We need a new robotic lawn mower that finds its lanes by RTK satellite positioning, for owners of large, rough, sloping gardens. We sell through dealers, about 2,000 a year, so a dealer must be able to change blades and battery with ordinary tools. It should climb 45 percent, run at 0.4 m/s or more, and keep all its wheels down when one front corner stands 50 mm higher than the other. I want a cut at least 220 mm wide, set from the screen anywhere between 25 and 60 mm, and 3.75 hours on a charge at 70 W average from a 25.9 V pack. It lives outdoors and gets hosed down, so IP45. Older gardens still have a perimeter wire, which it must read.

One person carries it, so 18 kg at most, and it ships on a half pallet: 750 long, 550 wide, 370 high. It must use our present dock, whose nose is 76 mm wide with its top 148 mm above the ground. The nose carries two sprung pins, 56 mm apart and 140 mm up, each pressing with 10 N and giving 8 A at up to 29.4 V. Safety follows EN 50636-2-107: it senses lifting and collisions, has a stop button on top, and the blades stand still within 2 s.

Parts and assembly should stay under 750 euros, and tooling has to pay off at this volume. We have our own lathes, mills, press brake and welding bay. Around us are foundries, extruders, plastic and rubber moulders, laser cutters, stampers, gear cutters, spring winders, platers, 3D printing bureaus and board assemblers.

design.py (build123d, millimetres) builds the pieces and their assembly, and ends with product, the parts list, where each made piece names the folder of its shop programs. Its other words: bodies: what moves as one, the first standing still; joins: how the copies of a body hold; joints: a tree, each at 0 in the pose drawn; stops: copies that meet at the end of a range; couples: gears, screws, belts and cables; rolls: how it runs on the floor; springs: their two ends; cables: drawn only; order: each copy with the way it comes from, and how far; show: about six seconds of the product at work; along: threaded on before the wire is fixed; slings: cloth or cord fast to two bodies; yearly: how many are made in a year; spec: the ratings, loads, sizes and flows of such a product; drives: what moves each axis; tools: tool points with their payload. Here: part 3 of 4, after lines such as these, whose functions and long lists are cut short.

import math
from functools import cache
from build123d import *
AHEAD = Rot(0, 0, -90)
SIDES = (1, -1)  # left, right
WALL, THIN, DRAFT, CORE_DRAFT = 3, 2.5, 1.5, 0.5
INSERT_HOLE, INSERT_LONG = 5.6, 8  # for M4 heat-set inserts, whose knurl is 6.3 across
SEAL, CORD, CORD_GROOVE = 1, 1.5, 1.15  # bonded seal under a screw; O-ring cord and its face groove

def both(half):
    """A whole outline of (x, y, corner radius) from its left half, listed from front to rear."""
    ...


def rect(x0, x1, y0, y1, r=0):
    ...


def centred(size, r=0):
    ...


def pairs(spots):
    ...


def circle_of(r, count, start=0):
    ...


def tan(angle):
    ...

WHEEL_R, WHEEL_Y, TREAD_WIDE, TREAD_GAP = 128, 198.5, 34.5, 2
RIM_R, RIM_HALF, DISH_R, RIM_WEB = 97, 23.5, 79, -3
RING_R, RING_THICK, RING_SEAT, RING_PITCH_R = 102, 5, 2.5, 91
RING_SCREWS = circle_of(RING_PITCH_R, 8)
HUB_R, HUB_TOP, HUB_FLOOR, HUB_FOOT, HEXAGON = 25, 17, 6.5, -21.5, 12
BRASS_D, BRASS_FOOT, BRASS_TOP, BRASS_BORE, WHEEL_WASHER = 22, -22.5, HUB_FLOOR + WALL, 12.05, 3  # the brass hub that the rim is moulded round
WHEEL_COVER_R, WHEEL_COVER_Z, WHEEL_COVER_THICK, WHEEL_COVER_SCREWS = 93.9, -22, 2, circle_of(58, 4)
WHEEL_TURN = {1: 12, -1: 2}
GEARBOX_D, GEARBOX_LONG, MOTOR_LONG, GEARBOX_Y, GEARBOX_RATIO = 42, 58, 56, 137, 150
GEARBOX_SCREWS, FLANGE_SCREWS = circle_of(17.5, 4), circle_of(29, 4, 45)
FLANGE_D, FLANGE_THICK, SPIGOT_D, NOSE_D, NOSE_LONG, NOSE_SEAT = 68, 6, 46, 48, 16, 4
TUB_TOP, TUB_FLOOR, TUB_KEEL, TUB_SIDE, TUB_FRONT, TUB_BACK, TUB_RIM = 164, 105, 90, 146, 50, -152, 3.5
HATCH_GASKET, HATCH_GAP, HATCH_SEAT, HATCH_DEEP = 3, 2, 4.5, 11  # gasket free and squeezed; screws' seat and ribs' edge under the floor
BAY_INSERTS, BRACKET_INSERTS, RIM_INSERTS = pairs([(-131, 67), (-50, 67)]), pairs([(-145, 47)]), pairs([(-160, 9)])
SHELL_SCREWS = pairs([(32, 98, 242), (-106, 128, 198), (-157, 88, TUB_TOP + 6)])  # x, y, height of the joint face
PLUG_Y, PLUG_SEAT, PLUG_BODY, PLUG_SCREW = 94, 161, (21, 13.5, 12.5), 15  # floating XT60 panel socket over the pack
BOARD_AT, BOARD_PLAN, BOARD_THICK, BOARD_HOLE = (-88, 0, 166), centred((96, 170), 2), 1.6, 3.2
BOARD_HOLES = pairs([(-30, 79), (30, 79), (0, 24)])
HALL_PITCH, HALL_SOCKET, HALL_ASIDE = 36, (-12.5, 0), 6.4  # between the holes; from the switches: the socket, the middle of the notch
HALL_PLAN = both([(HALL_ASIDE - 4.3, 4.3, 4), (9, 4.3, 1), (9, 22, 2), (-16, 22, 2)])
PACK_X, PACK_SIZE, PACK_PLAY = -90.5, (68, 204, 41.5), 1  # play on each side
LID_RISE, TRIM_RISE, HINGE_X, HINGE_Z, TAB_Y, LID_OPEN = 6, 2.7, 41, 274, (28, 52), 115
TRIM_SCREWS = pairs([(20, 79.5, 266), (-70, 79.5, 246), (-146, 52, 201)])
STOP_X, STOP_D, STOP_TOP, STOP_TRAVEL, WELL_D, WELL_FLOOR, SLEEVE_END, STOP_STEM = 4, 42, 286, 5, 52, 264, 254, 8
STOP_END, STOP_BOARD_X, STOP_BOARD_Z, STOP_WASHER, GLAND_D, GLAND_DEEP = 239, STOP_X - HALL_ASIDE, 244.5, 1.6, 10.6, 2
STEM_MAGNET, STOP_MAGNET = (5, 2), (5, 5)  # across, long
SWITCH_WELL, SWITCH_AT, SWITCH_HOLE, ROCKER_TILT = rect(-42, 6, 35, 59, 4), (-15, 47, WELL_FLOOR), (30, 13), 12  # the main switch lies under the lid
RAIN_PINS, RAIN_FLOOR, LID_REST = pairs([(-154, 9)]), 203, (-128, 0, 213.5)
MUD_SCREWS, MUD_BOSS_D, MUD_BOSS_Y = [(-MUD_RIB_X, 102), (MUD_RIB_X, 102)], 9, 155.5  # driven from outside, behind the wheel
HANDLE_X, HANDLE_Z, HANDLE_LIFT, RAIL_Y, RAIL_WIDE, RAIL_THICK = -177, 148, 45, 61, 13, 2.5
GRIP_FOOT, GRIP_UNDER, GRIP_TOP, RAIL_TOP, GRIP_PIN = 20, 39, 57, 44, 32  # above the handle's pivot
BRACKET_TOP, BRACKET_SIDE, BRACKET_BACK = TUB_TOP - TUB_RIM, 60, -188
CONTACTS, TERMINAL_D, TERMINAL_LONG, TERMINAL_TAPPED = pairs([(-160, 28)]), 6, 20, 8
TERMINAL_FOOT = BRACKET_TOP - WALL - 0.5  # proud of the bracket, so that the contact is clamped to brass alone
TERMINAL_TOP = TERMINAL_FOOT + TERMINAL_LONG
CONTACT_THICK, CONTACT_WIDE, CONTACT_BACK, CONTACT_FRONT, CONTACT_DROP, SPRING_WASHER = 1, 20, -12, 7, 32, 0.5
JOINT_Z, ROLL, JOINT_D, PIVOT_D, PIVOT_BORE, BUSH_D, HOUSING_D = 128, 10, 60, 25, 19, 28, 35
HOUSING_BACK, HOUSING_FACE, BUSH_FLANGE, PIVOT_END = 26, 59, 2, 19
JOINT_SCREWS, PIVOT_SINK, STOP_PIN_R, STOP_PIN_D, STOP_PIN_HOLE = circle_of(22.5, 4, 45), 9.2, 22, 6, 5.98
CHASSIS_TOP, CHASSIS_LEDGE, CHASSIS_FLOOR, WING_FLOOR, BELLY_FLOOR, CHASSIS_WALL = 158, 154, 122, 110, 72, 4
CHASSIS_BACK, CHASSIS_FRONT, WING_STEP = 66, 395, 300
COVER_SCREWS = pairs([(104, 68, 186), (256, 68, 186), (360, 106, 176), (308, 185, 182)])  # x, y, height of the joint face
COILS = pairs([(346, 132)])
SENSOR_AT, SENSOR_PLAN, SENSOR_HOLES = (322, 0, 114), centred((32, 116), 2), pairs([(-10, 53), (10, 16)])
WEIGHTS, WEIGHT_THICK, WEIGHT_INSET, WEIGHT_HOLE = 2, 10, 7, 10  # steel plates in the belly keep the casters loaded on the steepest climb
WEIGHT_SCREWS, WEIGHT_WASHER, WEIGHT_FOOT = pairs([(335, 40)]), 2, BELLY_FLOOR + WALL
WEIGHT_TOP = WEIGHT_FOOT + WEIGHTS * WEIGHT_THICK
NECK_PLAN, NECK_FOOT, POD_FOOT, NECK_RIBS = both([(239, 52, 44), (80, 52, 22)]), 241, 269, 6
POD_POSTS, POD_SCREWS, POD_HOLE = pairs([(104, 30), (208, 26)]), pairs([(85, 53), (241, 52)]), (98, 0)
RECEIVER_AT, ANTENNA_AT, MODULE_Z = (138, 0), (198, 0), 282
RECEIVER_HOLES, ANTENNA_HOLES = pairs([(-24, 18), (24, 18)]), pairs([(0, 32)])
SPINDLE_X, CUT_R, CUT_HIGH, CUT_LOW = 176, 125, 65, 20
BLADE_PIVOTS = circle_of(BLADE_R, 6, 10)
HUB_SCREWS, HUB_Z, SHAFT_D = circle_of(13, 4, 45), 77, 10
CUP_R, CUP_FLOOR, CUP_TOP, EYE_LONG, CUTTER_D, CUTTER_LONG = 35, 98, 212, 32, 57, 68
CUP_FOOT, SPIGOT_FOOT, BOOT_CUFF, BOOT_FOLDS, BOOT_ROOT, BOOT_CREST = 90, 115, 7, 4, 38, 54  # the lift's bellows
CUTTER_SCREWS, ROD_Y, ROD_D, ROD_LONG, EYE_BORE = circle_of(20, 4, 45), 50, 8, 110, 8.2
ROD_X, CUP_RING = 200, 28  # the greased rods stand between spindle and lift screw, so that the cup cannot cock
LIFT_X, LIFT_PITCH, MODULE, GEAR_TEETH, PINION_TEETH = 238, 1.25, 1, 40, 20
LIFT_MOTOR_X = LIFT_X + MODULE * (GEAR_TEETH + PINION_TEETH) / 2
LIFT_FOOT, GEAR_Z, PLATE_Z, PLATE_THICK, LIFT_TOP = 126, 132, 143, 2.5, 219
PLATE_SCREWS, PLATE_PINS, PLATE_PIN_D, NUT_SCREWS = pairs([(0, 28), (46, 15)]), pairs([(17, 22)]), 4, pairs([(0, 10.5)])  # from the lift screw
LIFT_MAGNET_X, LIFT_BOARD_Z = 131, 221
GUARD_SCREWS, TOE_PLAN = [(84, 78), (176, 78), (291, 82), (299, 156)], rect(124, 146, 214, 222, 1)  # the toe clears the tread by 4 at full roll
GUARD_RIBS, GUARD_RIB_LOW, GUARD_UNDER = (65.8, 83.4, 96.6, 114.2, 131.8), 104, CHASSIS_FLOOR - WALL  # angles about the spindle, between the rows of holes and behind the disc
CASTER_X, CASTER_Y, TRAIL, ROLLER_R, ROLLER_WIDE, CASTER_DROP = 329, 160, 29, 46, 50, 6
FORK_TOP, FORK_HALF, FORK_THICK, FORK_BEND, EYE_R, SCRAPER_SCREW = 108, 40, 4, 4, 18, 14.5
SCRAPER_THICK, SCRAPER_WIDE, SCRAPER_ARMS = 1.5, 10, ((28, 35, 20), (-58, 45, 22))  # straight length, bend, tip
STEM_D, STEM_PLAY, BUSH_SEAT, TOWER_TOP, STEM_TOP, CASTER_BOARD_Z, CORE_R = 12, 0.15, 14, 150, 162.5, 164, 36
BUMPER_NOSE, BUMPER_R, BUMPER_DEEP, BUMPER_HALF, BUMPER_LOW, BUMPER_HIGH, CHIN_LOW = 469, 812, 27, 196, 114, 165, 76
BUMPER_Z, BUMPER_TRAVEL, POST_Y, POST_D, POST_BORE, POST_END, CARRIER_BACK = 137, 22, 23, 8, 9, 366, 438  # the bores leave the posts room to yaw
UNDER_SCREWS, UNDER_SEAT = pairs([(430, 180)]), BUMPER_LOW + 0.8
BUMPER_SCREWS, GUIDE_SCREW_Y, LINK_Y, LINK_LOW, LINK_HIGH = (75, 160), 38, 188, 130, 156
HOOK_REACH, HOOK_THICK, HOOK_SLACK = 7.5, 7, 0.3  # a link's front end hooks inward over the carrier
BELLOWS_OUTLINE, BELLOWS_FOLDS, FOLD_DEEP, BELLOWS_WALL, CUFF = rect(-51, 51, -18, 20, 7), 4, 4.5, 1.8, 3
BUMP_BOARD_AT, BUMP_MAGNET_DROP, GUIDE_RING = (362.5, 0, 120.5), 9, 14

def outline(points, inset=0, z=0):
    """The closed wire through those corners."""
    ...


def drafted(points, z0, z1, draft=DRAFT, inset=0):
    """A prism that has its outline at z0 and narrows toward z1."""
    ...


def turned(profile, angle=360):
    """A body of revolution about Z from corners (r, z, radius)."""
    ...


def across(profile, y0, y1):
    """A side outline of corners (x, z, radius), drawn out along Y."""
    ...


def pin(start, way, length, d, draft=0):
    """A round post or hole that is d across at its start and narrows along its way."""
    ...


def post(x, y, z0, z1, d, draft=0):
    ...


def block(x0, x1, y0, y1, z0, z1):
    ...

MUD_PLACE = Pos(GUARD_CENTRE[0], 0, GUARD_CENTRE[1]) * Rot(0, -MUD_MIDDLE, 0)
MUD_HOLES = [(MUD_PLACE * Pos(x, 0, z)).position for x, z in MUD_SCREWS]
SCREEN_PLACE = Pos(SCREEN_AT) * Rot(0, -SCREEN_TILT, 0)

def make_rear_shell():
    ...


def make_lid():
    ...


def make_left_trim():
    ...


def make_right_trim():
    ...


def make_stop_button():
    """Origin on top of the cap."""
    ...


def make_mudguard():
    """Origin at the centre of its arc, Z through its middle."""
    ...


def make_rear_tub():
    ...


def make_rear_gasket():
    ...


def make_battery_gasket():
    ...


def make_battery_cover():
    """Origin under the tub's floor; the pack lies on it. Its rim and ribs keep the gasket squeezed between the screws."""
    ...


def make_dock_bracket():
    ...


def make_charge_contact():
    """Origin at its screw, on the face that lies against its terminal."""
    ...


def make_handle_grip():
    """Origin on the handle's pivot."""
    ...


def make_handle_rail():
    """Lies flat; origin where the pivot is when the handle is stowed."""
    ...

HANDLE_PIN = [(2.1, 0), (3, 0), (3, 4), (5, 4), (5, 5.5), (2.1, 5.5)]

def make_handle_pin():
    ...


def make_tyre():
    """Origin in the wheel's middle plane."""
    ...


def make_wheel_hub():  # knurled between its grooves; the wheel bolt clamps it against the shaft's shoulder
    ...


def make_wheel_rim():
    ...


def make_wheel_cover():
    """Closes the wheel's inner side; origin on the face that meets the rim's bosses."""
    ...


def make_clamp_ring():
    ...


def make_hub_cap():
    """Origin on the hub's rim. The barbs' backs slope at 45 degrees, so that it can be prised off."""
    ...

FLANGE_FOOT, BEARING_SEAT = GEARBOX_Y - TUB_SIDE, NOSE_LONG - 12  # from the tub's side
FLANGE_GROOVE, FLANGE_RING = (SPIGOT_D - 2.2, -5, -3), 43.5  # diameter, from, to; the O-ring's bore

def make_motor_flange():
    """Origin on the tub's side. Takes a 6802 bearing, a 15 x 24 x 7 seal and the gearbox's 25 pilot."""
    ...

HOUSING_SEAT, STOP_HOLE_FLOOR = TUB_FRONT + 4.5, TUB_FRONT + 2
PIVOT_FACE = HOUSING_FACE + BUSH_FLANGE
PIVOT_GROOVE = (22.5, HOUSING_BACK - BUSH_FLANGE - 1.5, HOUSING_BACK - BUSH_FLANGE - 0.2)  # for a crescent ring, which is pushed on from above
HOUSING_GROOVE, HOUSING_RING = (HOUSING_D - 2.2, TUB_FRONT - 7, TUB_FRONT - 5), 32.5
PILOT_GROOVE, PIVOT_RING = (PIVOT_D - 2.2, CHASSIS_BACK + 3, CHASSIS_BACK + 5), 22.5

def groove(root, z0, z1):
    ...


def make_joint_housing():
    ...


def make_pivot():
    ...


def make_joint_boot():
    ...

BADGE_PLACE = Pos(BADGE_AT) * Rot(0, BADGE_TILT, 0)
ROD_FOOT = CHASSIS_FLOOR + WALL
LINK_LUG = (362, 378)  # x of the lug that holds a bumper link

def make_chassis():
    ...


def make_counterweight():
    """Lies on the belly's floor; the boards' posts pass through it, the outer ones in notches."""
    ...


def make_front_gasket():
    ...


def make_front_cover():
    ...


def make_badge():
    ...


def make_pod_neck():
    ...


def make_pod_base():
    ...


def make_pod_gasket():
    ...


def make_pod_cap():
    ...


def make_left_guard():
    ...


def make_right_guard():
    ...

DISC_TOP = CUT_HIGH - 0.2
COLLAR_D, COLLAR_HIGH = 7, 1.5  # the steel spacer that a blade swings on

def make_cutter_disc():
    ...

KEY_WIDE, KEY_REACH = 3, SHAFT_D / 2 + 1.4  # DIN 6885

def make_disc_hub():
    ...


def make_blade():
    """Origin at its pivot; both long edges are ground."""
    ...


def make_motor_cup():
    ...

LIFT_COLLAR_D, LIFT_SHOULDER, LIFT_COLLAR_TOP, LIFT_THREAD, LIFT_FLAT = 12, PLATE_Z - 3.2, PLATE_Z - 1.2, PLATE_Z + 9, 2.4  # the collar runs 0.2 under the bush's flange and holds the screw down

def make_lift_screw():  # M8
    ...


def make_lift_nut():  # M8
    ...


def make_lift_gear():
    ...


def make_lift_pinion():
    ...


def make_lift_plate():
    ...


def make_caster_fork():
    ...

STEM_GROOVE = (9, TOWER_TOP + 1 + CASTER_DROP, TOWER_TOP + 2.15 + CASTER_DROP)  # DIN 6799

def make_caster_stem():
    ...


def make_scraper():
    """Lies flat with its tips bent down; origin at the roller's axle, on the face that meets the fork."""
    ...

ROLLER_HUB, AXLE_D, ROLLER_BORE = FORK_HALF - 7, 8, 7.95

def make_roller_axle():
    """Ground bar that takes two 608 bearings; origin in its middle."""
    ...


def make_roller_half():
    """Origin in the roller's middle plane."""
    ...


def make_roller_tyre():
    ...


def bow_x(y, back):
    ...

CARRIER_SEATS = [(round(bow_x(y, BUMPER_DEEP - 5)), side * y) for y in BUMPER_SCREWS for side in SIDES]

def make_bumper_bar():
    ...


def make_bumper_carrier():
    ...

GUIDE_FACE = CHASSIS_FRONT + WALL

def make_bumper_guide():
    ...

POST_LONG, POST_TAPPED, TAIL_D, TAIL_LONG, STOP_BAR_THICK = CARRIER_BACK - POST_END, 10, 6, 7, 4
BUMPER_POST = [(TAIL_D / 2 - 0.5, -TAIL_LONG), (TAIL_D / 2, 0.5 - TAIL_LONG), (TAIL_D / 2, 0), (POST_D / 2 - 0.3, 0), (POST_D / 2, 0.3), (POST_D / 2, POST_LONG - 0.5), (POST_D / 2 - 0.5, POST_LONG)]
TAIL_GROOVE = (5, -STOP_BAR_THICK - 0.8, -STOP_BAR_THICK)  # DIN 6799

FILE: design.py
def make_bumper_post():  # M4 in front; the stop bar is clipped on its tail
    with BuildPart() as rod:
        add(turned([(0, -TAIL_LONG)] + BUMPER_POST + [(0, POST_LONG)]))
        add([groove(*TAIL_GROOVE), post(0, 0, POST_LONG, POST_LONG - POST_TAPPED, 4), post(0, 0, POST_LONG, POST_LONG - POST_TAPPED - 3, 3.3)], mode=Mode.SUBTRACT)
    return rod.part


def make_stop_bar():
    with BuildPart() as bar:
        add([drafted(rect(-POST_Y - 8, POST_Y + 8, -8, 8, 5), 0, -STOP_BAR_THICK, 2), drafted(rect(-6, 6, -BUMP_MAGNET_DROP - 4, 0, 2), 0, -STOP_BAR_THICK, 2)])
        add([post(side * POST_Y, 0, 0, -STOP_BAR_THICK, TAIL_D + 0.3) for side in SIDES] + [post(0, -BUMP_MAGNET_DROP, 0, -3, 6.15)], mode=Mode.SUBTRACT)
    return bar.part


def bellows_body(inset):
    long = CARRIER_BACK - GUIDE_FACE
    step = (long - 2 * CUFF) / (2 * BELLOWS_FOLDS)
    rows = [(0, 0), *[(FOLD_DEEP * (k % 2), CUFF + k * step) for k in range(2 * BELLOWS_FOLDS + 1)], (0, long)]
    return Solid.make_loft([outline(BELLOWS_OUTLINE, inset + deep, z) for deep, z in rows], ruled=True)


def make_bumper_bellows():
    with BuildPart() as bellows:
        add(bellows_body(0))
        add(bellows_body(BELLOWS_WALL), mode=Mode.SUBTRACT)
    return bellows.part


def make_bumper_link():
    """A strap with three hinge folds, drawn about the line y = 0 at its own X; its hook points to -y."""
    x0, x1 = LINK_LUG[1], round(bow_x(LINK_Y - 6, BUMPER_DEEP - WALL) + 0.5, 1)
    folds = [(x + along, half) for x in (x1 - 8, (x0 + x1) / 2 - 2, x0 + 4) for along, half in ((2, 2), (0.7, 0.7), (-0.7, 0.7), (-2, 2))]
    strap = both([(x, y, 0) for x, y in (*folds, (x0 - 3, 2), (x0 - 3, 4.5), (x0 - 7, 4.5))])
    flank = [(round(bow_x(LINK_Y + y, BUMPER_DEEP - WALL) + HOOK_SLACK, 1), y) for y in (-2, -HOOK_REACH)]
    with BuildPart() as link:
        add(drafted([(x1 + HOOK_THICK, 3.5, 0.5), (x1, 3.5), (x1, 2), *strap, *flank, (x1 + HOOK_THICK, -HOOK_REACH, 0.5)], LINK_LOW, LINK_HIGH, 0))
    return link.part


# ---------------------------------------------------------------- circuit boards
def bare_board(plan, holes):
    with BuildPart() as board:
        add(drafted(plan, 0, BOARD_THICK, 0))
        add([post(x, y, 0, BOARD_THICK, BOARD_HOLE) for x, y in holes], mode=Mode.SUBTRACT)
    return board.part


HALL_HOLES = pairs([(0, HALL_PITCH / 2)])


def make_main_board():
    return bare_board(BOARD_PLAN, BOARD_HOLES)


def make_hall_board():
    return bare_board(HALL_PLAN, HALL_HOLES)


def make_sensor_board():
    return bare_board(SENSOR_PLAN, SENSOR_HOLES)


# ---------------------------------------------------------------- springs and bought parts
STOP_SPRING = dict(wire=1, outer=12, active_coils=6, free_length=29, fitted_length=round(STOP_TOP - THIN - WELL_FLOOR - STOP_WASHER, 1))
BUMPER_SPRING = dict(wire=1.3, outer=15.3, active_coils=8, free_length=47, fitted_length=CARRIER_BACK - GUIDE_FACE)


def ring(bore, outer, z0, z1):
    with BuildPart() as part:
        add(turned(rect(bore / 2, outer / 2, z0, z1)))
    return part.part


def make_stop_spring():
    return ring(STOP_SPRING["outer"] - 2 * STOP_SPRING["wire"], STOP_SPRING["outer"], 0, STOP_SPRING["fitted_length"])


def make_bumper_spring():
    return ring(BUMPER_SPRING["outer"] - 2 * BUMPER_SPRING["wire"], BUMPER_SPRING["outer"], 0, BUMPER_SPRING["fitted_length"])


HEADS = {"TAPPING": (1.9, 0.83), "ISO7045": (1.9, 0.78), "ISO4762": (1.72, 1), "ISO7380": (1.8, 0.55)}  # width and height, in diameters


@cache
def screw(standard, d, length):
    with BuildPart() as part:
        if standard == "ISO10642":
            add(turned([(0, -length), (d / 2, -length), (d / 2, -0.62 * d), (1.12 * d, 0), (0, 0)]))
        else:
            r, high = HEADS[standard][0] * d / 2, HEADS[standard][1] * d
            tip = (0.1 * d, 0.8 * d) if standard == "TAPPING" else (0.39 * d, 0.12 * d)
            add(turned([(0, -length), (tip[0], -length), (d / 2, tip[1] - length), (d / 2, 0), (r, 0), (r, high, 0.1 * d if standard == "ISO4762" else 0.45 * high), (0, high)]))
    return part.part


def nut(d, flats, high):
    with BuildPart() as part:
        add(drafted(circle_of(flats / math.sqrt(3), 6), 0, high, 0))
        add(post(0, 0, 0, high, d), mode=Mode.SUBTRACT)
    return part.part


def bearing(bore, outer, wide):
    """Inner and outer ring."""
    race = bore + 0.32 * (outer - bore)
    return ring(bore, race, 0, wide), ring(race + 0.6, outer, 0, wide)


def lathed(profile):
    with BuildPart() as part:
        add(turned(profile))
    return part.part


def flanged_bush(bore, outer, long, flange, thick):
    """Origin under the flange; the sleeve points to -z."""
    return lathed([(bore / 2, -long), (outer / 2 - 0.4, -long), (outer / 2, 0.6 - long), (outer / 2, 0), (flange / 2, 0), (flange / 2, thick), (bore / 2, thick)])


def o_ring(bore, cord):
    with BuildPart() as part:
        Torus((bore + cord) / 2, cord / 2)
    return part.part


def make_clip(groove, outer, thick, gap):
    with BuildPart() as clip:
        add(turned(rect(groove / 2, outer / 2, 0, thick)))
        add(block(0, outer, -gap / 2, gap / 2, 0, thick), mode=Mode.SUBTRACT)
    return clip.part


SHAFT_SHOULDER, SHAFT_END = WHEEL_Y + BRASS_FOOT - GEARBOX_Y, WHEEL_Y + HUB_FLOOR - GEARBOX_Y


def make_wheel_gearbox():
    """Origin on its mounting face."""
    with BuildPart() as case:
        add(turned([(7.6, 2), (7.6, -8), (15, -8), (15, 4 - GEARBOX_LONG), (4, 4 - GEARBOX_LONG), (4, -GEARBOX_LONG), (GEARBOX_D / 2, -GEARBOX_LONG), (GEARBOX_D / 2, 0), (12.48, 0), (12.48, 2)]))
        add([post(x, y, 0, -9, 4) for x, y in GEARBOX_SCREWS], mode=Mode.SUBTRACT)
    return case.part


def make_wheel_shaft():
    """The last planet carrier with its output shaft."""
    with BuildPart() as shaft:
        add(turned([(0, -24), (14.5, -24), (14.5, -8.1), (7.5, -8.1), (7.5, SHAFT_SHOULDER - 0.8), (7.3, SHAFT_SHOULDER), (0, SHAFT_SHOULDER)]))
        lead_in = turned([(0, SHAFT_SHOULDER), (8, SHAFT_SHOULDER), (8, SHAFT_END - 2.5), (5.5, SHAFT_END), (0, SHAFT_END)])
        add(drafted(circle_of(HEXAGON / math.sqrt(3), 6), SHAFT_SHOULDER, SHAFT_END, 0) & lead_in)
        add(post(0, 0, SHAFT_END, SHAFT_END - 16, 6), mode=Mode.SUBTRACT)
    return shaft.part


def motor_case(d, z0, z1, bore, shaft):
    return turned([(0, z0), (d / 2, z0, 1.5), (d / 2, z1), (shaft / 2 + 0.05, z1), (shaft / 2 + 0.05, z1 - 6), (bore / 2, z1 - 6), (bore / 2, z0 + 8), (0, z0 + 8)])


def make_wheel_stator():
    with BuildPart() as stator:
        add(motor_case(GEARBOX_D, -GEARBOX_LONG - MOTOR_LONG, -GEARBOX_LONG, 21, 5))
    return stator.part


def make_wheel_rotor():
    back = -GEARBOX_LONG - MOTOR_LONG
    return lathed([(0, back + 8.1), (10.2, back + 8.1), (10.2, -GEARBOX_LONG - 6.1), (2.5, -GEARBOX_LONG - 6.1), (2.5, -24.5), (0, -24.5)])


CUTTER_FACE = CUP_FLOOR + 4


def make_cutter_stator():
    with BuildPart() as stator:
        add(Rot(180, 0, 0) * motor_case(CUTTER_D, -CUTTER_FACE - CUTTER_LONG, -CUTTER_FACE, 29, 13))
        add(turned(rect(6.55, 12.5, CUTTER_FACE - 3, CUTTER_FACE)))
        add([post(x, y, CUTTER_FACE, CUTTER_FACE + 10, 4) for x, y in CUTTER_SCREWS], mode=Mode.SUBTRACT)
    return stator.part


KEY_Z, KEY_LONG = HUB_Z + 3, 12


def make_cutter_rotor():
    top, r = CUTTER_FACE + CUTTER_LONG - 8.1, SHAFT_D / 2 - 0.01
    with BuildPart() as rotor:
        add(turned([(0, HUB_Z), (r, HUB_Z), (r, HUB_Z + 18), (6.5, HUB_Z + 18), (6.5, CUTTER_FACE + 6.1), (14.2, CUTTER_FACE + 6.1), (14.2, top), (0, top)]))
        add(post(0, 0, HUB_Z, HUB_Z + 14, 5), mode=Mode.SUBTRACT)
        add(make_key(), mode=Mode.SUBTRACT)
    return rotor.part


def make_key():
    with BuildPart() as key:
        add(block(3.2, 3.2 + KEY_WIDE, -KEY_WIDE / 2, KEY_WIDE / 2, KEY_Z, KEY_Z + KEY_LONG))
    return key.part


LIFT_MOTOR_LONG = 58


def make_lift_motor():
    """Origin on its mounting face; the shaft points down."""
    with BuildPart() as case:
        add(turned([(2.05, -2), (3.5, -2), (3.5, 0), (12.5, 0), (12.5, 22), (12.2, 22), (12.2, LIFT_MOTOR_LONG, 1), (0, LIFT_MOTOR_LONG), (0, 12), (4, 12), (4, 6), (2.05, 6)]))
        add([post(0, side * 8.5, 0, 6, 3) for side in SIDES], mode=Mode.SUBTRACT)
    return case.part


def make_lift_shaft():
    with BuildPart() as shaft:
        add(turned([(0, -12), (2, -12), (2, 6.1), (3.8, 6.1), (3.8, 11.9), (0, 11.9)]))
        add(block(1.5, 3, -3, 3, -12, -4), mode=Mode.SUBTRACT)
    return shaft.part


BOOT_BORES, BOOT_WALL, CUFF_WALL = (2 * CUP_R - 1.4, 2 * CUP_R + 7.6), 1, 2  # lower and upper cuff


def make_lift_bellows():
    """Its wall unrolls to 130 mm, twice what the lowest cut asks."""
    (low, high), start = (d / 2 for d in BOOT_BORES), CUP_FOOT + BOOT_CUFF
    pitch, outer, inner = (SPIGOT_FOOT - start) / BOOT_FOLDS, [], []
    for k in range(BOOT_FOLDS):
        z0, z1, w = start + k * pitch, start + (k + 1) * pitch, BOOT_WALL
        outer += [(BOOT_ROOT + w, z0 + 0.25), (BOOT_CREST, z0 + 1), (BOOT_CREST, z1 - 1), (BOOT_ROOT + w, z1 - 0.25)]
        inner += [(BOOT_ROOT, z0 + 0.25 + w), (BOOT_CREST - w, z0 + 1 + w), (BOOT_CREST - w, z1 - 1 - w), (BOOT_ROOT, z1 - 0.25 - w)]
    cuffed = lambda wall, folds: [(low + wall, CUP_FOOT), (low + wall, folds[0][1]), *folds[1:-1], (high + wall, folds[-1][1]), (high + wall, SPIGOT_FOOT + BOOT_CUFF)]
    return lathed(cuffed(CUFF_WALL, outer) + cuffed(0, inner)[::-1])


def make_ear_clamp(bore):
    """Round a cuff of that bore, with its ear pinched shut."""
    r = bore / 2 + CUFF_WALL - 0.2
    with BuildPart() as clamp:
        add([turned(rect(r, r + 0.6, 0.5, BOOT_CUFF - 0.5)), block(r + 0.3, r + 4, -4, 4, 0.5, BOOT_CUFF - 0.5)])
        add(block(r + 1, r + 3.4, -3.4, 3.4, 0, BOOT_CUFF), mode=Mode.SUBTRACT)
    return clamp.part


ROCKER_Z, SWITCH_TAB, SWITCH_DEEP = -4, 5, 29


def make_main_switch():
    """Origin under its bezel; a sprung wing at each end catches under the shell."""
    long, wide = SWITCH_HOLE[0] / 2, SWITCH_HOLE[1] / 2
    wing = across([(long - 1, -18), (long - 0.2, -18), (long + 0.6, -WALL - 1), (long + 0.6, -WALL), (long - 1, -WALL)], -4, 4)
    with BuildPart() as switch:
        add([drafted(centred(SWITCH_HOLE, 1), 0, 3, 0, -2), block(-long, long, -wide, wide, 0, -2), block(2 - long, long - 2, -wide, wide, 0, -20), block(0.5 - long, long - 0.5, -4, 4, -17, -20)])
        add([Rot(0, 0, turn) * wing for turn in (0, 180)] + [block(x - 0.4, x + 0.4, -3.15, 3.15, -20, -SWITCH_DEEP) for x in (-SWITCH_TAB, SWITCH_TAB)])
        add(block(2.5 - long, long - 2.5, 1 - wide, wide - 1, ROCKER_Z, 3), mode=Mode.SUBTRACT)
    return switch.part


def make_rocker():
    """Origin on the edge that it rocks about."""
    rise = 10.5 * tan(ROCKER_TILT)
    with BuildPart() as rocker:
        add(across([(0, 0), (10.5, rise), (10.5, 9, 1), (0, 7.5, 30), (-10.5, 9, 1), (-10.5, rise)], -5.4, 5.4))
    return rocker.part


def slab(size, radius, holes=(), ears=0):
    """A bought box; with ears, its screws pass through a flange of that thickness."""
    with BuildPart() as part:
        add(drafted(centred(size, radius), 0, size[2], 0))
        for x, y in holes:
            add(post(x, y, 0, ears, 3.2), mode=Mode.SUBTRACT)
            add(post(x, y, ears, size[2], 11), mode=Mode.SUBTRACT)
    return part.part


def make_antenna():
    with BuildPart() as antenna:
        add(drafted(rect(-26, 26, -36, 36, 12), 0, BOARD_THICK, 0))
        add([drafted(rect(-22, 22, -22, 22, 4), BOARD_THICK, 9, 0), drafted(rect(-17, 17, -17, 17, 4), 9, 15, 0)])
        add([post(x, y, 0, BOARD_THICK, 3.2) for x, y in ANTENNA_HOLES], mode=Mode.SUBTRACT)
    return antenna.part


def make_coil():
    return lathed([(0, 0), (8, 0), (8, 11), (6.5, 11), (6.5, 27), (8, 27), (8, 30), (0, 30)])


LUG, LUG_LONG = 0.8, 15


def make_lug(bore, eye):
    with BuildPart() as lug:
        add([post(0, 0, 0, LUG, eye), block(0, 8, -2, 2, 0, LUG), pin((7, 0, 2), (1, 0, 0), LUG_LONG - 7, 3.6)])
        add(post(0, 0, 0, LUG, bore), mode=Mode.SUBTRACT)
    return lug.part


def make_terminal():
    """Carries the charging current through the tub's rim; closed in the middle."""
    top, deep, r = TERMINAL_LONG, TERMINAL_TAPPED, TERMINAL_D / 2
    return lathed([(0, deep), (2, deep), (2, 0), (r, 0), (r, top), (2, top), (2, top - deep), (0, top - deep)])


XT60, PLUG_LONG, SOCKET_DEEP = (15.5, 8), 9.5, 9  # the plug ends 1.5 short of the socket's floor


def make_battery():
    with BuildPart() as pack:
        add(drafted(centred(PACK_SIZE, 8), 0, PACK_SIZE[2], 0))
        add(Pos(0, PLUG_Y, PACK_SIZE[2]) * drafted(centred(XT60, 1), 0, PLUG_LONG, 0))
    return pack.part


def make_battery_socket():
    """Origin under its flange; the pack plugs in from below as it is pushed home, and the funnel leads the plug in."""
    mouth = -PLUG_BODY[2]
    with BuildPart() as socket:
        add([drafted(centred((2 * PLUG_SCREW + 8, 16), 4), 0, THIN, 0), drafted(centred(PLUG_BODY, 1), 0, mouth, 0)])
        add([drafted(centred(XT60, 1), mouth, mouth + SOCKET_DEEP, 0, -0.1), drafted(centred(XT60, 1), mouth, mouth + 2.5, 35, -1.8)], mode=Mode.SUBTRACT)
        add([post(k * PLUG_SCREW, 0, 0, THIN, 3.2) for k in SIDES], mode=Mode.SUBTRACT)
    return socket.part


# ---------------------------------------------------------------- places
UP, DOWN, FORE, AFT = (0, 0, 1), (0, 0, -1), (1, 0, 0), (-1, 0, 0)


def at(x=0, y=0, z=0):
    return AHEAD * Pos(x, y, z)


def facing(point, way):
    """A place whose Z points along way."""
    return AHEAD * Location(Plane(point, x_dir=(1, 0, 0) if way[0] == 0 else (0, 1, 0), z_dir=way))


def axle(side, y):
    return facing((0, side * y, WHEEL_R), (0, side, 0))


def wheel(side):
    return axle(side, WHEEL_Y) * Rot(0, 0, WHEEL_TURN[side])


def roller(side, end=1):
    return facing((CASTER_X + TRAIL, side * CASTER_Y, ROLLER_R), (0, end, 0))


JOINT = facing((0, 0, JOINT_Z), FORE)
SPINDLE, OVER = at(SPINDLE_X), Rot(180, 0, 0)
ENDS = [(side, end) for side in SIDES for end in SIDES]
HANDLE_SEAT = BRACKET_SIDE - (HANDLE_Z - TUB_FLOOR + WALL) * tan(0.5) + 0.02
HALL_BOARDS = [facing((STOP_BOARD_X, 0, STOP_BOARD_Z), DOWN), facing((LIFT_MAGNET_X, 0, LIFT_BOARD_Z), DOWN), at(*BUMP_BOARD_AT) * Rot(0, 0, 180),
               *[at(CASTER_X, side * CASTER_Y, CASTER_BOARD_Z) * Rot(0, 0, side * 90) for side in SIDES]]
BLADES = [SPINDLE * Pos(x, y, 0) * Rot(0, 0, math.degrees(math.atan2(y, x))) for x, y in BLADE_PIVOTS]
ON_SEAL = Pos(0, 0, SEAL)
SHELL_SEATS = [facing((x, y, z - WALL if z > TUB_TOP + 10 else TUB_TOP - TUB_RIM), DOWN) for x, y, z in SHELL_SCREWS]
HATCH_SEATS = [facing((x, y, TUB_FLOOR - HATCH_SEAT), DOWN) for x, y in BAY_INSERTS]
BRACKET_SEATS = [facing((x, y, z - WALL), DOWN) for spots, z in ((BRACKET_INSERTS, TUB_FLOOR), (RIM_INSERTS, BRACKET_TOP)) for x, y in spots]
CONTACT_SEATS = [facing((x, y, TERMINAL_FOOT - CONTACT_THICK), DOWN) for x, y in CONTACTS]
POST_ENDS = [facing((POST_END, side * POST_Y, BUMPER_Z), FORE) for side in SIDES]
GEARBOX_SEATS = [axle(side, TUB_SIDE + NOSE_SEAT) * Pos(u, v) for side in SIDES for u, v in GEARBOX_SCREWS]
SIDE_INSERTS = [axle(side, TUB_SIDE) * Pos(u, v) for side in SIDES for u, v in FLANGE_SCREWS]

if __name__ == "__main__":
    mudguard, rail, handle_pin, contact = make_mudguard(), make_handle_rail(), make_handle_pin(), make_charge_contact()
    tyre, rim, clamp_ring, hub_cap, flange = make_tyre(), make_wheel_rim(), make_clamp_ring(), make_hub_cap(), make_motor_flange()
    wheel_hub, wheel_cover, counterweight = make_wheel_hub(), make_wheel_cover(), make_counterweight()
    gearbox, wheel_shaft, stator, rotor = make_wheel_gearbox(), make_wheel_shaft(), make_wheel_stator(), make_wheel_rotor()
    fork, stem, scraper, roller_half, roller_tyre, roller_axle = make_caster_fork(), make_caster_stem(), make_scraper(), make_roller_half(), make_roller_tyre(), make_roller_axle()
    blade, link, bumper_post, bumper_spring, hall_board, coil = make_blade(), make_bumper_link(), make_bumper_post(), make_bumper_spring(), make_hall_board(), make_coil()
    wheel_rings, roller_rings, lift_rings = bearing(15, 24, 5), bearing(8, 22, 7), bearing(6, 19, 6)
    joint_bush, caster_bush = flanged_bush(PIVOT_D + 0.08, BUSH_D + 0.04, 12, 35, BUSH_FLANGE - 0.05), flanged_bush(STEM_D + 0.03, BUSH_SEAT + 0.04, 7, 20, 1)
    insert = ring(4, INSERT_HOLE + 0.1, -INSERT_LONG, 0)  # drawn without the crests of its knurl
    lock_nut, stem_clip, post_clip = nut(4, 7, 5), make_clip(STEM_GROOVE[0], 18.5, 1.1, 7.6), make_clip(TAIL_GROOVE[0], 11, 0.7, 4.1)
    long_screw, short_screw, small_screw, slim_screw = screw("TAPPING", 3.9, 16), screw("TAPPING", 3.9, 13), screw("TAPPING", 2.9, 9.5), screw("TAPPING", 2.9, 13)
    seal, small_seal = ring(4.5, 7, 0, SEAL), ring(3.6, 7.5, 0, SEAL)  # drawn as their steel rings, without the rubber lips
    cap_screw, pan_screw, small_pan_screw = screw("ISO4762", 4, 12), screw("ISO7045", 4, 12), screw("ISO7045", 3, 6)

    assembly = Compound(children=[
        at() * make_rear_tub(),  # Rear tub-1
        at(z=TUB_TOP) * make_rear_gasket(),  # Rear gasket-1
        at() * make_rear_shell(),  # Rear shell-1
        *[place * seal for place in SHELL_SEATS],  # Shell seal
        *[place * ON_SEAL * screw("TAPPING", 3.9, 19) for place in SHELL_SEATS],  # Shell screw
        at() * make_lid(),  # Lid-1
        *[facing((HINGE_X, side * 31.5, HINGE_Z), (0, side, 0)) * ring(0, 3, 0, 36) for side in SIDES],  # Hinge pin
        at() * make_left_trim(),  # Left trim-1
        at() * make_right_trim(),  # Right trim-1
        *[facing((x, y, z - WALL), DOWN) * small_seal for x, y, z in TRIM_SCREWS],  # Trim seal
        *[facing((x, y, z - WALL), DOWN) * ON_SEAL * slim_screw for x, y, z in TRIM_SCREWS],  # Trim screw
        AHEAD * SCREEN_PLACE * slab((67, 105, 6), 2),  # Touchscreen-1
        at(STOP_X, 0, STOP_TOP) * make_stop_button(),  # Stop button-1
        at(STOP_X, 0, WELL_FLOOR - GLAND_DEEP + CORD / 2) * o_ring(STOP_STEM, CORD),  # Stop O-ring-1
        at(STOP_X, 0, WELL_FLOOR) * ring(8.4, 16, 0, STOP_WASHER),  # Stop washer-1
        at(STOP_X, 0, WELL_FLOOR + STOP_WASHER) * make_stop_spring(),  # Stop spring-1
        at(STOP_X, 0, SLEEVE_END) * ring(STOP_STEM - 0.12, 15, -1.3, 0),  # Stop clip-1
        at(STOP_X, 0, STOP_END) * ring(0, STOP_MAGNET[0], 0, STOP_MAGNET[1]),  # Stop magnet-1
        at(*SWITCH_AT) * make_main_switch(),  # Main switch-1
        at(*SWITCH_AT) * Pos(0, 0, ROCKER_Z) * Rot(0, ROCKER_TILT, 0) * make_rocker(),  # Rocker-1
        *[at(x, y, RAIN_FLOOR) * small_seal for x, y in RAIN_PINS],  # Rain seal
        *[at(x, y, RAIN_FLOOR) * ON_SEAL * screw("ISO7045", 3, 8) for x, y in RAIN_PINS],  # Rain pin
        *[facing((x, y, RAIN_FLOOR - WALL), DOWN) * make_lug(3.2, 6) for x, y in RAIN_PINS],  # Rain lug
        *[facing((x, y, RAIN_FLOOR - WALL - LUG), DOWN) * nut(3, 5.5, 2.4) for x, y in RAIN_PINS],  # Rain nut
        *[AHEAD * MUD_PLACE * Rot(0, 0, 90 - side * 90) * mudguard for side in SIDES],  # Mudguard
        *[facing((p.X, side * (MUD_BOSS_Y + THIN), p.Z), (0, side, 0)) * short_screw for side in SIDES for p in MUD_HOLES],  # Mudguard screw
        at(*BOARD_AT) * make_main_board(),  # Main board-1
        *[at(*BOARD_AT) * Pos(x, y, BOARD_THICK) * small_screw for x, y in BOARD_HOLES],  # Main board screw
        *[place * hall_board for place in HALL_BOARDS],  # Hall board
        *[place * Pos(x, y, BOARD_THICK) * small_screw for place in HALL_BOARDS for x, y in HALL_HOLES],  # Hall board screw
        at(PACK_X, PLUG_Y, PLUG_SEAT) * make_battery_socket(),  # Battery socket-1
        *[at(PACK_X + k * PLUG_SCREW, PLUG_Y, PLUG_SEAT + THIN) * small_screw for k in SIDES],  # Socket screw
        at(PACK_X, 0, TUB_FLOOR) * make_battery(),  # Battery-1
        at(PACK_X, 0, TUB_FLOOR + PACK_SIZE[2]) * slab((30, 100, 5), 4),  # Battery pad-1
        at(z=TUB_FLOOR - HATCH_GAP) * make_battery_gasket(),  # Battery gasket-1
        at(z=TUB_FLOOR) * make_battery_cover(),  # Battery cover-1
        *[facing((x, y, TUB_FLOOR), DOWN) * insert for x, y in BAY_INSERTS + BRACKET_INSERTS],  # Floor insert
        *[facing((x, y, BRACKET_TOP), DOWN) * insert for x, y in RIM_INSERTS],  # Rim insert
        *[place * seal for place in HATCH_SEATS],  # Hatch seal
        *[place * ON_SEAL * pan_screw for place in HATCH_SEATS],  # Hatch screw
        *[place * screw("ISO7045", 4, 10) for place in BRACKET_SEATS],  # Bracket screw
        at() * make_dock_bracket(),  # Dock bracket-1
        *[at(x, y, TERMINAL_FOOT) * contact for x, y in CONTACTS],  # Charge contact
        *[at(x, y, TERMINAL_FOOT) * make_terminal() for x, y in CONTACTS],  # Terminal
        *[at(x, y, TERMINAL_TOP) * make_lug(4.3, 8) for x, y in CONTACTS],  # Contact lug
        *[at(x, y, TERMINAL_TOP + LUG) * screw("ISO7045", 4, 6) for x, y in CONTACTS],  # Lug screw
        *[place * ring(4.3, 9, 0, SPRING_WASHER) for place in CONTACT_SEATS],  # Contact washer
        *[place * Pos(0, 0, SPRING_WASHER) * screw("ISO7045", 4, 8) for place in CONTACT_SEATS],  # Contact screw
        at(HANDLE_X, 0, HANDLE_Z) * make_handle_grip(),  # Handle grip-1
        *[facing((HANDLE_X, side * RAIL_Y + (side > 0) * RAIL_THICK, HANDLE_Z), (0, -1, 0)) * rail for side in SIDES],  # Handle rail
        *[facing((HANDLE_X, side * 57, HANDLE_Z + GRIP_PIN), (0, side, 0)) * ring(0, 3, 0, 12) for side in SIDES],  # Grip pin
        *[facing((HANDLE_X, side * HANDLE_SEAT, HANDLE_Z), (0, side, 0)) * handle_pin for side in SIDES],  # Handle pin
        *[facing((HANDLE_X, side * HANDLE_SEAT, HANDLE_Z), (0, side, 0)) * ring(6, 12, 0, 2) for side in SIDES],  # Handle washer
        *[facing((HANDLE_X, side * (HANDLE_SEAT + HANDLE_PIN[-1][1]), HANDLE_Z), (0, side, 0)) * screw("ISO7380", 4, 16) for side in SIDES],  # Handle screw
        *[facing((HANDLE_X, side * (HANDLE_SEAT - WALL - 0.04), HANDLE_Z), (0, -side, 0)) * lock_nut for side in SIDES],  # Handle nut

        *[place * insert for place in SIDE_INSERTS],  # Side insert
        *[axle(side, TUB_SIDE) * flange for side in SIDES],  # Motor flange
        *[place * Pos(0, 0, FLANGE_THICK) * cap_screw for place in SIDE_INSERTS],  # Flange screw
        *[axle(side, TUB_SIDE + sum(FLANGE_GROOVE[1:]) / 2) * o_ring(FLANGE_RING, CORD) for side in SIDES],  # Flange O-ring
        *[axle(side, TUB_SIDE + BEARING_SEAT) * wheel_rings[0] for side in SIDES],  # Wheel bearing inner
        *[axle(side, TUB_SIDE + BEARING_SEAT) * wheel_rings[1] for side in SIDES],  # Wheel bearing outer
        *[axle(side, TUB_SIDE + NOSE_LONG) * lathed([(10.5, -7), (12.1, -7), (12.1, 0), (7.5, 0), (7.5, -5), (8.5, -5), (8.5, -1.5), (10.5, -1.5)]) for side in SIDES],  # Shaft seal
        *[axle(side, GEARBOX_Y) * gearbox for side in SIDES],  # Wheel gearbox
        *[axle(side, GEARBOX_Y) * stator for side in SIDES],  # Wheel stator
        *[axle(side, GEARBOX_Y) * rotor for side in SIDES],  # Wheel rotor
        *[axle(side, GEARBOX_Y) * Rot(0, 0, WHEEL_TURN[side]) * wheel_shaft for side in SIDES],  # Wheel shaft
        *[place * seal for place in GEARBOX_SEATS],  # Gearbox seal
        *[place * ON_SEAL * screw("ISO4762", 4, 20) for place in GEARBOX_SEATS],  # Gearbox screw
        *[wheel(side) * wheel_hub for side in SIDES],  # Wheel hub
        *[wheel(side) * rim for side in SIDES],  # Wheel rim
        *[wheel(side) * Pos(0, 0, WHEEL_COVER_Z) * wheel_cover for side in SIDES],  # Wheel cover
        *[wheel(side) * Pos(u, v, WHEEL_COVER_Z - WHEEL_COVER_THICK) * OVER * short_screw for side in SIDES for u, v in WHEEL_COVER_SCREWS],  # Wheel cover screw
        *[wheel(side) * turn * tyre for side in SIDES for turn in (OVER, Pos())],  # Tyre
        *[wheel(side) * Pos(0, 0, RIM_HALF) * clamp_ring for side in SIDES],  # Clamp ring
        *[wheel(side) * Pos(u, v, RIM_HALF + RING_SEAT) * long_screw for side in SIDES for u, v in RING_SCREWS],  # Ring screw
        *[wheel(side) * Pos(0, 0, BRASS_TOP) * ring(6.4, 17, 0, WHEEL_WASHER) for side in SIDES],  # Wheel washer
        *[wheel(side) * Pos(0, 0, BRASS_TOP + WHEEL_WASHER) * screw("ISO4762", 6, 20) for side in SIDES],  # Wheel bolt
        *[wheel(side) * Pos(0, 0, HUB_TOP) * hub_cap for side in SIDES],  # Hub cap

        *[JOINT * Pos(u, v, TUB_FRONT) * insert for u, v in JOINT_SCREWS],  # Housing insert
        JOINT * make_joint_housing(),  # Joint housing-1
        *[JOINT * Pos(u, v, HOUSING_SEAT) * cap_screw for u, v in JOINT_SCREWS],  # Housing screw
        JOINT * Pos(0, 0, HOUSING_FACE) * joint_bush,  # Joint bush-1
        JOINT * Pos(0, 0, HOUSING_BACK) * OVER * joint_bush,  # Joint bush-2
        JOINT * Pos(0, 0, sum(HOUSING_GROOVE[1:]) / 2) * o_ring(HOUSING_RING, CORD),  # Housing O-ring-1
        JOINT * Pos(0, 0, sum(PILOT_GROOVE[1:]) / 2) * o_ring(PIVOT_RING, CORD),  # Pivot O-ring-1
        JOINT * make_joint_boot(),  # Joint boot-1
        JOINT * make_pivot(),  # Pivot-1
        JOINT * Pos(0, -STOP_PIN_R, CHASSIS_BACK - 12) * ring(0, STOP_PIN_D, 0, 12),  # Stop pin-1
        JOINT * Pos(0, 0, PIVOT_GROOVE[2] - 1.2) * Rot(0, 0, -90) * make_clip(PIVOT_GROOVE[0], 30, 1.2, 20),  # Circlip-1
        *[JOINT * Pos(u, v, CHASSIS_BACK) * OVER * insert for u, v in JOINT_SCREWS],  # Pivot insert
        *[JOINT * Pos(u, v, PIVOT_FACE + 0.1) * OVER * screw("ISO10642", 4, 12) for u, v in JOINT_SCREWS],  # Pivot screw

        at() * make_chassis(),  # Chassis-1
        at(z=CHASSIS_LEDGE) * make_front_gasket(),  # Front gasket-1
        at() * make_front_cover(),  # Front cover-1
        *[facing((x, y, z - WALL), DOWN) * seal for x, y, z in COVER_SCREWS],  # Cover seal
        *[facing((x, y, z - WALL), DOWN) * ON_SEAL * long_screw for x, y, z in COVER_SCREWS],  # Cover screw
        AHEAD * BADGE_PLACE * make_badge(),  # Badge-1
        at() * make_left_guard(),  # Left guard-1
        at() * make_right_guard(),  # Right guard-1
        *[facing((x, y, GUARD_UNDER), DOWN) * short_screw for x, y in pairs(GUARD_SCREWS)],  # Guard screw
        *[at(x, y, WING_FLOOR + WALL) * coil for x, y in COILS],  # Wire coil
        *[at(z=WEIGHT_FOOT + k * WEIGHT_THICK) * counterweight for k in range(WEIGHTS)],  # Counterweight
        *[at(x, y, WEIGHT_TOP) * ring(5.3, 15, 0, WEIGHT_WASHER) for x, y in WEIGHT_SCREWS],  # Weight washer
        *[at(x, y, WEIGHT_TOP + WEIGHT_WASHER) * long_screw for x, y in WEIGHT_SCREWS],  # Weight screw
        at(*SENSOR_AT) * make_sensor_board(),  # Sensor board-1
        *[at(*SENSOR_AT) * Pos(x, y, BOARD_THICK) * small_screw for x, y in SENSOR_HOLES],  # Sensor board screw
        at() * make_pod_neck(),  # Pod neck-1
        at() * make_pod_base(),  # Pod base-1
        at(z=POD_FOOT + THIN) * make_pod_gasket(),  # Pod gasket-1
        at() * make_pod_cap(),  # Pod cap-1
        *[facing((x, y, POD_FOOT), DOWN) * small_seal for x, y in POD_SCREWS],  # Cap seal
        *[facing((x, y, POD_FOOT), DOWN) * ON_SEAL * slim_screw for x, y in POD_SCREWS],  # Cap screw
        *[facing((x, y, NECK_FOOT - WALL), DOWN) * long_screw for x, y in POD_POSTS],  # Pod screw
        at(*RECEIVER_AT, MODULE_Z) * slab((56, 44, 9), 2, RECEIVER_HOLES, BOARD_THICK),  # RTK receiver-1
        at(*ANTENNA_AT, MODULE_Z) * make_antenna(),  # RTK antenna-1
        *[at(*place, MODULE_Z + BOARD_THICK) * Pos(x, y) * small_screw for place, holes in ((RECEIVER_AT, RECEIVER_HOLES), (ANTENNA_AT, ANTENNA_HOLES)) for x, y in holes],  # Module screw

        *[at(ROD_X, side * ROD_Y, ROD_FOOT) * ring(0, ROD_D, 0, ROD_LONG) for side in SIDES],  # Guide rod
        at(LIFT_X, 0, LIFT_FOOT) * lift_rings[0],  # Lift bearing inner-1
        at(LIFT_X, 0, LIFT_FOOT) * lift_rings[1],  # Lift bearing outer-1
        at(LIFT_X) * make_lift_screw(),  # Lift screw-1
        at(LIFT_X, 0, GEAR_Z) * make_lift_gear(),  # Lift gear-1
        at(LIFT_X, 0, PLATE_Z) * make_lift_plate(),  # Lift plate-1
        *[at(LIFT_X + x, y, PLATE_Z + PLATE_THICK) * slim_screw for x, y in PLATE_SCREWS],  # Plate screw
        facing((LIFT_X, 0, PLATE_Z), DOWN) * flanged_bush(8.04, 10.04, 4, 15, 1),  # Lift bush-1
        at(LIFT_MOTOR_X, 0, PLATE_Z + PLATE_THICK) * make_lift_motor(),  # Lift motor-1
        at(LIFT_MOTOR_X, 0, PLATE_Z + PLATE_THICK) * Rot(0, 0, 180 / PINION_TEETH) * make_lift_shaft(),  # Lift shaft-1
        at(LIFT_MOTOR_X, 0, GEAR_Z + 1) * Rot(0, 0, 180 / PINION_TEETH) * make_lift_pinion(),  # Lift pinion-1
        *[facing((LIFT_MOTOR_X, side * 8.5, PLATE_Z), DOWN) * small_pan_screw for side in SIDES],  # Lift motor screw
        SPINDLE * make_motor_cup(),  # Motor cup-1
        at(LIFT_X, 0, CUP_TOP) * make_lift_nut(),  # Lift nut-1
        *[at(LIFT_X + x, y, CUP_TOP + 3) * small_screw for x, y in NUT_SCREWS],  # Nut screw
        at(LIFT_MAGNET_X, 0, CUP_TOP - 2.5) * ring(0, 6, 0, 5),  # Lift magnet-1
        SPINDLE * make_lift_bellows(),  # Lift bellows-1
        SPINDLE * Pos(0, 0, CUP_FOOT) * make_ear_clamp(BOOT_BORES[0]),  # Cup clamp-1
        SPINDLE * Pos(0, 0, SPIGOT_FOOT) * make_ear_clamp(BOOT_BORES[1]),  # Spigot clamp-1
        SPINDLE * make_cutter_stator(),  # Cutter stator-1
        SPINDLE * make_cutter_rotor(),  # Cutter rotor-1
        SPINDLE * Pos(0, 0, CUTTER_FACE - CORD_GROOVE / 2) * o_ring(CUP_RING, CORD),  # Cup O-ring-1
        *[SPINDLE * Pos(x, y, CUP_FLOOR) * OVER * seal for x, y in CUTTER_SCREWS],  # Cutter motor seal
        *[SPINDLE * Pos(x, y, CUP_FLOOR) * OVER * ON_SEAL * cap_screw for x, y in CUTTER_SCREWS],  # Cutter motor screw
        SPINDLE * make_key(),  # Key-1
        SPINDLE * make_disc_hub(),  # Disc hub-1
        SPINDLE * Pos(0, 0, HUB_Z - 1) * OVER * ring(5.3, 15, 0, 2),  # Spindle washer-1
        SPINDLE * Pos(0, 0, HUB_Z - 3) * OVER * screw("ISO7380", 5, 12),  # Spindle screw-1
        SPINDLE * make_cutter_disc(),  # Cutter disc-1
        *[SPINDLE * Pos(x, y, HUB_Z - 1) * OVER * short_screw for x, y in HUB_SCREWS],  # Hub screw
        *[place * Pos(0, 0, DISC_TOP) * ring(4.2, COLLAR_D, 0, COLLAR_HIGH) for place in BLADES],  # Blade spacer
        *[place * Pos(0, 0, CUT_HIGH) * blade for place in BLADES],  # Blade
        *[place * Pos(0, 0, DISC_TOP - WALL) * OVER * pan_screw for place in BLADES],  # Blade screw
        *[place * Pos(0, 0, DISC_TOP + COLLAR_HIGH) * ring(4.3, 9, 0, 0.8) for place in BLADES],  # Blade washer
        *[place * Pos(0, 0, DISC_TOP + COLLAR_HIGH + 0.8) * lock_nut for place in BLADES],  # Blade nut

        *[facing((CASTER_X, side * CASTER_Y, z), way) * caster_bush for z, way in ((TOWER_TOP, UP), (WING_FLOOR, DOWN)) for side in SIDES],  # Caster bush
        *[at(CASTER_X, side * CASTER_Y) * fork for side in SIDES],  # Caster fork
        *[at(CASTER_X, side * CASTER_Y) * stem for side in SIDES],  # Caster stem
        *[at(CASTER_X, side * CASTER_Y, STEM_GROOVE[1]) * Rot(0, 0, side * 90) * stem_clip for side in SIDES],  # Stem clip
        *[at(CASTER_X, side * CASTER_Y, STEM_TOP - STEM_MAGNET[1]) * ring(0, STEM_MAGNET[0], 0, STEM_MAGNET[1]) for side in SIDES],  # Stem magnet
        *[roller(side, end) * Pos(0, 0, FORK_HALF) * scraper for side, end in ENDS],  # Scraper
        *[roller(side, end) * Pos(k * SCRAPER_SCREW, 0, FORK_HALF + SCRAPER_THICK) * small_pan_screw for side, end in ENDS for k in SIDES],  # Scraper screw
        *[roller(side, end) * Pos(0, 0, ROLLER_HUB) * roller_rings[0] for side, end in ENDS],  # Roller bearing inner
        *[roller(side, end) * Pos(0, 0, ROLLER_HUB) * roller_rings[1] for side, end in ENDS],  # Roller bearing outer
        *[roller(side, end) * roller_half for side, end in ENDS],  # Roller half
        *[roller(side) * roller_tyre for side in SIDES],  # Roller tyre
        *[roller(side) * roller_axle for side in SIDES],  # Roller axle

        at() * make_bumper_guide(),  # Bumper guide-1
        *[facing((CHASSIS_FRONT + CORD_GROOVE / 2, side * POST_Y, BUMPER_Z), FORE) * o_ring(GUIDE_RING, CORD) for side in SIDES],  # Guide O-ring
        *[facing((GUIDE_FACE, side * GUIDE_SCREW_Y, BUMPER_Z), FORE) * short_screw for side in SIDES],  # Guide screw
        facing((GUIDE_FACE, 0, BUMPER_Z), FORE) * make_bumper_bellows(),  # Bumper bellows-1
        *[facing((GUIDE_FACE, side * POST_Y, BUMPER_Z), FORE) * bumper_spring for side in SIDES],  # Bumper spring
        *[place * bumper_post for place in POST_ENDS],  # Bumper post
        *[facing((CARRIER_BACK + 4, side * POST_Y, BUMPER_Z), FORE) * cap_screw for side in SIDES],  # Post screw
        *[place * Pos(0, 0, TAIL_GROOVE[2] - 0.7) * Rot(0, 0, -90) * post_clip for place in POST_ENDS],  # Post clip

        facing((POST_END, 0, BUMPER_Z), FORE) * make_stop_bar(),  # Stop bar-1
        facing((POST_END, 0, BUMPER_Z - BUMP_MAGNET_DROP), AFT) * ring(0, 6, 0, 3),  # Bumper magnet-1
        at() * make_bumper_carrier(),  # Bumper carrier-1
        at() * make_bumper_bar(),  # Bumper bar-1
        *[facing((x - 4, y, BUMPER_Z), AFT) * long_screw for x, y in CARRIER_SEATS],  # Carrier screw
        *[facing((x, y, UNDER_SEAT), DOWN) * short_screw for x, y in UNDER_SCREWS],  # Bar screw
        *[place * link for place in (at(0, LINK_Y), at(0, -LINK_Y, LINK_LOW + LINK_HIGH) * OVER)],  # Bumper link
    ])


# ---------------------------------------------------------------- the product
def world(x, y, z):
    """A point or direction of the mower's frame, as it lies in the assembly."""
    return [round(y, 3), round(-x, 3), round(z, 3)]


def copies(name, *numbers):
    return [f"{name}-{k}" for k in numbers or (1,)]


def run(name, first, last):
    return copies(name, *range(first, last + 1))


def made(name, material, finish, **more):
    return {name: {"folder": name.lower().replace(" ", "_"), "material": material, "finish": finish, **more}}


def bought(what, *names, **more):
    return {name: {"bought": what, **more} for name in names}


def tapped(d, pitch, start, end, male=False):
    return {"male": male, "d": d, "pitch": pitch, "from": list(start), "to": list(end)}


def put(pieces, way, travel=40):
    return {"put": pieces if isinstance(pieces, list) else [pieces], "from": world(*way), "travel": travel}


def sealed(name, first, last, way, travel=40):
    return put(run(f"{name} seal", first, last), way, travel), put(run(f"{name} screw", first, last), way, travel)


def first(*pieces):
    return {"put": list(pieces)}


def group(name, *steps):
    return {"group": name, "steps": list(steps)}


def joint(name, kind, on, point, axis, **more):
    return {"name": name, "type": kind, "on": on, "moves": name, "at": world(*point), "axis": world(*axis), **more}


def cable(d, colour, *stations):
    return {"d": d, "finish": colour + " plastic", "through": [[body, world(*point), world(*way)] for body, point, way in stations]}


GLOSS, MATT, GREY, RUBBER, BRIGHT = "#151518 plastic", "#26262a plastic", "#47474c plastic", "#34343b rubber", "stainless steel"
GEARMOTOR = "planetary gearmotor 42 mm: gearbox 150:1, 15 N m; brushless motor 24 V 40 W with Hall encoder"
CUTTER_MOTOR = "brushless motor 57 mm, 24 V 80 W, 3000 rpm, with Hall sensors and two sealed bearings"
LIFT_MOTOR = "DC motor 25 mm with spur gearbox and encoder, 24 V 4 W, 290 rpm, 0.12 N m"
MAIN_SWITCH = "rocker switch, on-off, 20 A 30 V DC, sealed to IP67, with panel gasket, for a 30 x 13 cut-out"
HANDS = (("left", 1, 1), ("right", -1, 2))  # name, side, number of the copies
LEFT, RIGHT = (0, 1, 0), (0, -1, 0)

pieces = {
    **made("Rear tub", "ASA", MATT), **made("Rear shell", "ASA", GLOSS), **made("Rear gasket", "foam", "black foam"),
    **made("Lid", "ASA", "#2a2a2d plastic"), **made("Left trim", "ASA", "silver paint"), **made("Right trim", "ASA", "silver paint"), **made("Stop button", "ASA", "#e0242e plastic"),
    **made("Stop spring", "stainless steel 304", BRIGHT), **made("Mudguard", "PP", GREY), **made("Battery cover", "ASA", MATT), **made("Battery gasket", "foam", "black foam"),
    **made("Dock bracket", "PA6-GF30", MATT), **made("Charge contact", "stainless steel 304", BRIGHT),
    **made("Handle grip", "PA6-GF30", GREY), **made("Handle rail", "stainless steel 304", BRIGHT), **made("Handle pin", "stainless steel 303", BRIGHT),
    **made("Main board", "FR4", "green plastic"), **made("Hall board", "FR4", "green plastic"), **made("Sensor board", "FR4", "green plastic"),
    **made("Motor flange", "aluminium 6061-T6", "aluminium"), **made("Wheel rim", "PA6-GF30", MATT), **made("Tyre", "rubber EPDM", RUBBER),
    **made("Wheel hub", "brass C360", "brass"), **made("Wheel cover", "ASA", MATT), **made("Clamp ring", "PA6-GF30", MATT), **made("Hub cap", "ASA", GLOSS),
    **made("Joint housing", "aluminium 6061-T6", "aluminium"), **made("Pivot", "stainless steel 303", BRIGHT), **made("Joint boot", "rubber EPDM", RUBBER),
    **made("Chassis", "ASA", "#38383d plastic"), **made("Front cover", "ASA", GLOSS), **made("Front gasket", "foam", "black foam"), **made("Badge", "ASA", "silver paint"),
    **made("Left guard", "PP", "#38383d plastic"), **made("Right guard", "PP", "#38383d plastic"), **made("Counterweight", "mild steel S235", "zinc steel"),
    **made("Pod neck", "rubber EPDM", "#1a1a1f rubber"), **made("Pod base", "ASA", MATT), **made("Pod gasket", "foam", "black foam"), **made("Pod cap", "ASA", GLOSS),
    **made("Lift screw", "stainless steel 303", BRIGHT, threads=[tapped(8, LIFT_PITCH, (0, 0, LIFT_THREAD), (0, 0, LIFT_TOP), True)]),
    **made("Lift nut", "brass C360", "brass", threads=[tapped(8, LIFT_PITCH, (0, 0, 3), (0, 0, -9))]),
    **made("Lift gear", "acetal (POM)", "white plastic"), **made("Lift pinion", "PA6", "black plastic"), **made("Lift plate", "stainless steel 304", BRIGHT),
    **made("Motor cup", "PA6-GF30", MATT), **made("Disc hub", "aluminium 6061-T6", "aluminium"), **made("Cutter disc", "PA6-GF30", GREY), **made("Blade", "stainless steel 420", BRIGHT),
    **made("Caster fork", "stainless steel 304", BRIGHT), **made("Caster stem", "stainless steel 304", BRIGHT), **made("Scraper", "stainless steel 304", BRIGHT),
    **made("Roller half", "PA6-GF30", MATT), **made("Roller tyre", "rubber EPDM", RUBBER), **made("Roller axle", "stainless steel 303", BRIGHT),
    **made("Bumper guide", "acetal (POM)", MATT), **made("Bumper bellows", "rubber EPDM", "#1a1a1f rubber"), **made("Bumper spring", "stainless steel 304", BRIGHT),
    **made("Bumper post", "stainless steel 303", BRIGHT, threads=[tapped(4, 0.7, (0, 0, POST_LONG), (0, 0, POST_LONG - POST_TAPPED))]), **made("Stop bar", "PA6-GF30", MATT), **made("Bumper carrier", "ASA", MATT),
    **made("Bumper bar", "TPU", "#48484d plastic"), **made("Bumper link", "rubber EPDM", "#3a3a3f rubber"),

    **bought(GEARMOTOR, "Wheel gearbox", finish="steel", material="steel", grams=400, threads=[tapped(4, 0.7, (x, y, 0), (x, y, -9)) for x, y in GEARBOX_SCREWS]),
    **bought(GEARMOTOR, "Wheel shaft", finish="steel", material="steel", grams=170, threads=[tapped(6, 1, (0, 0, SHAFT_END), (0, 0, SHAFT_END - 16))]),
    **bought(GEARMOTOR, "Wheel stator", finish="black paint", material="steel", grams=320), **bought(GEARMOTOR, "Wheel rotor", finish="steel", material="steel", grams=100),
    **bought(CUTTER_MOTOR, "Cutter stator", finish="black paint", material="steel", grams=560, threads=[tapped(4, 0.7, (x, y, CUTTER_FACE), (x, y, CUTTER_FACE + 10)) for x, y in CUTTER_SCREWS]),
    **bought(CUTTER_MOTOR, "Cutter rotor", finish="steel", material="steel", grams=260, threads=[tapped(5, 0.8, (0, 0, HUB_Z), (0, 0, HUB_Z + 14))]),
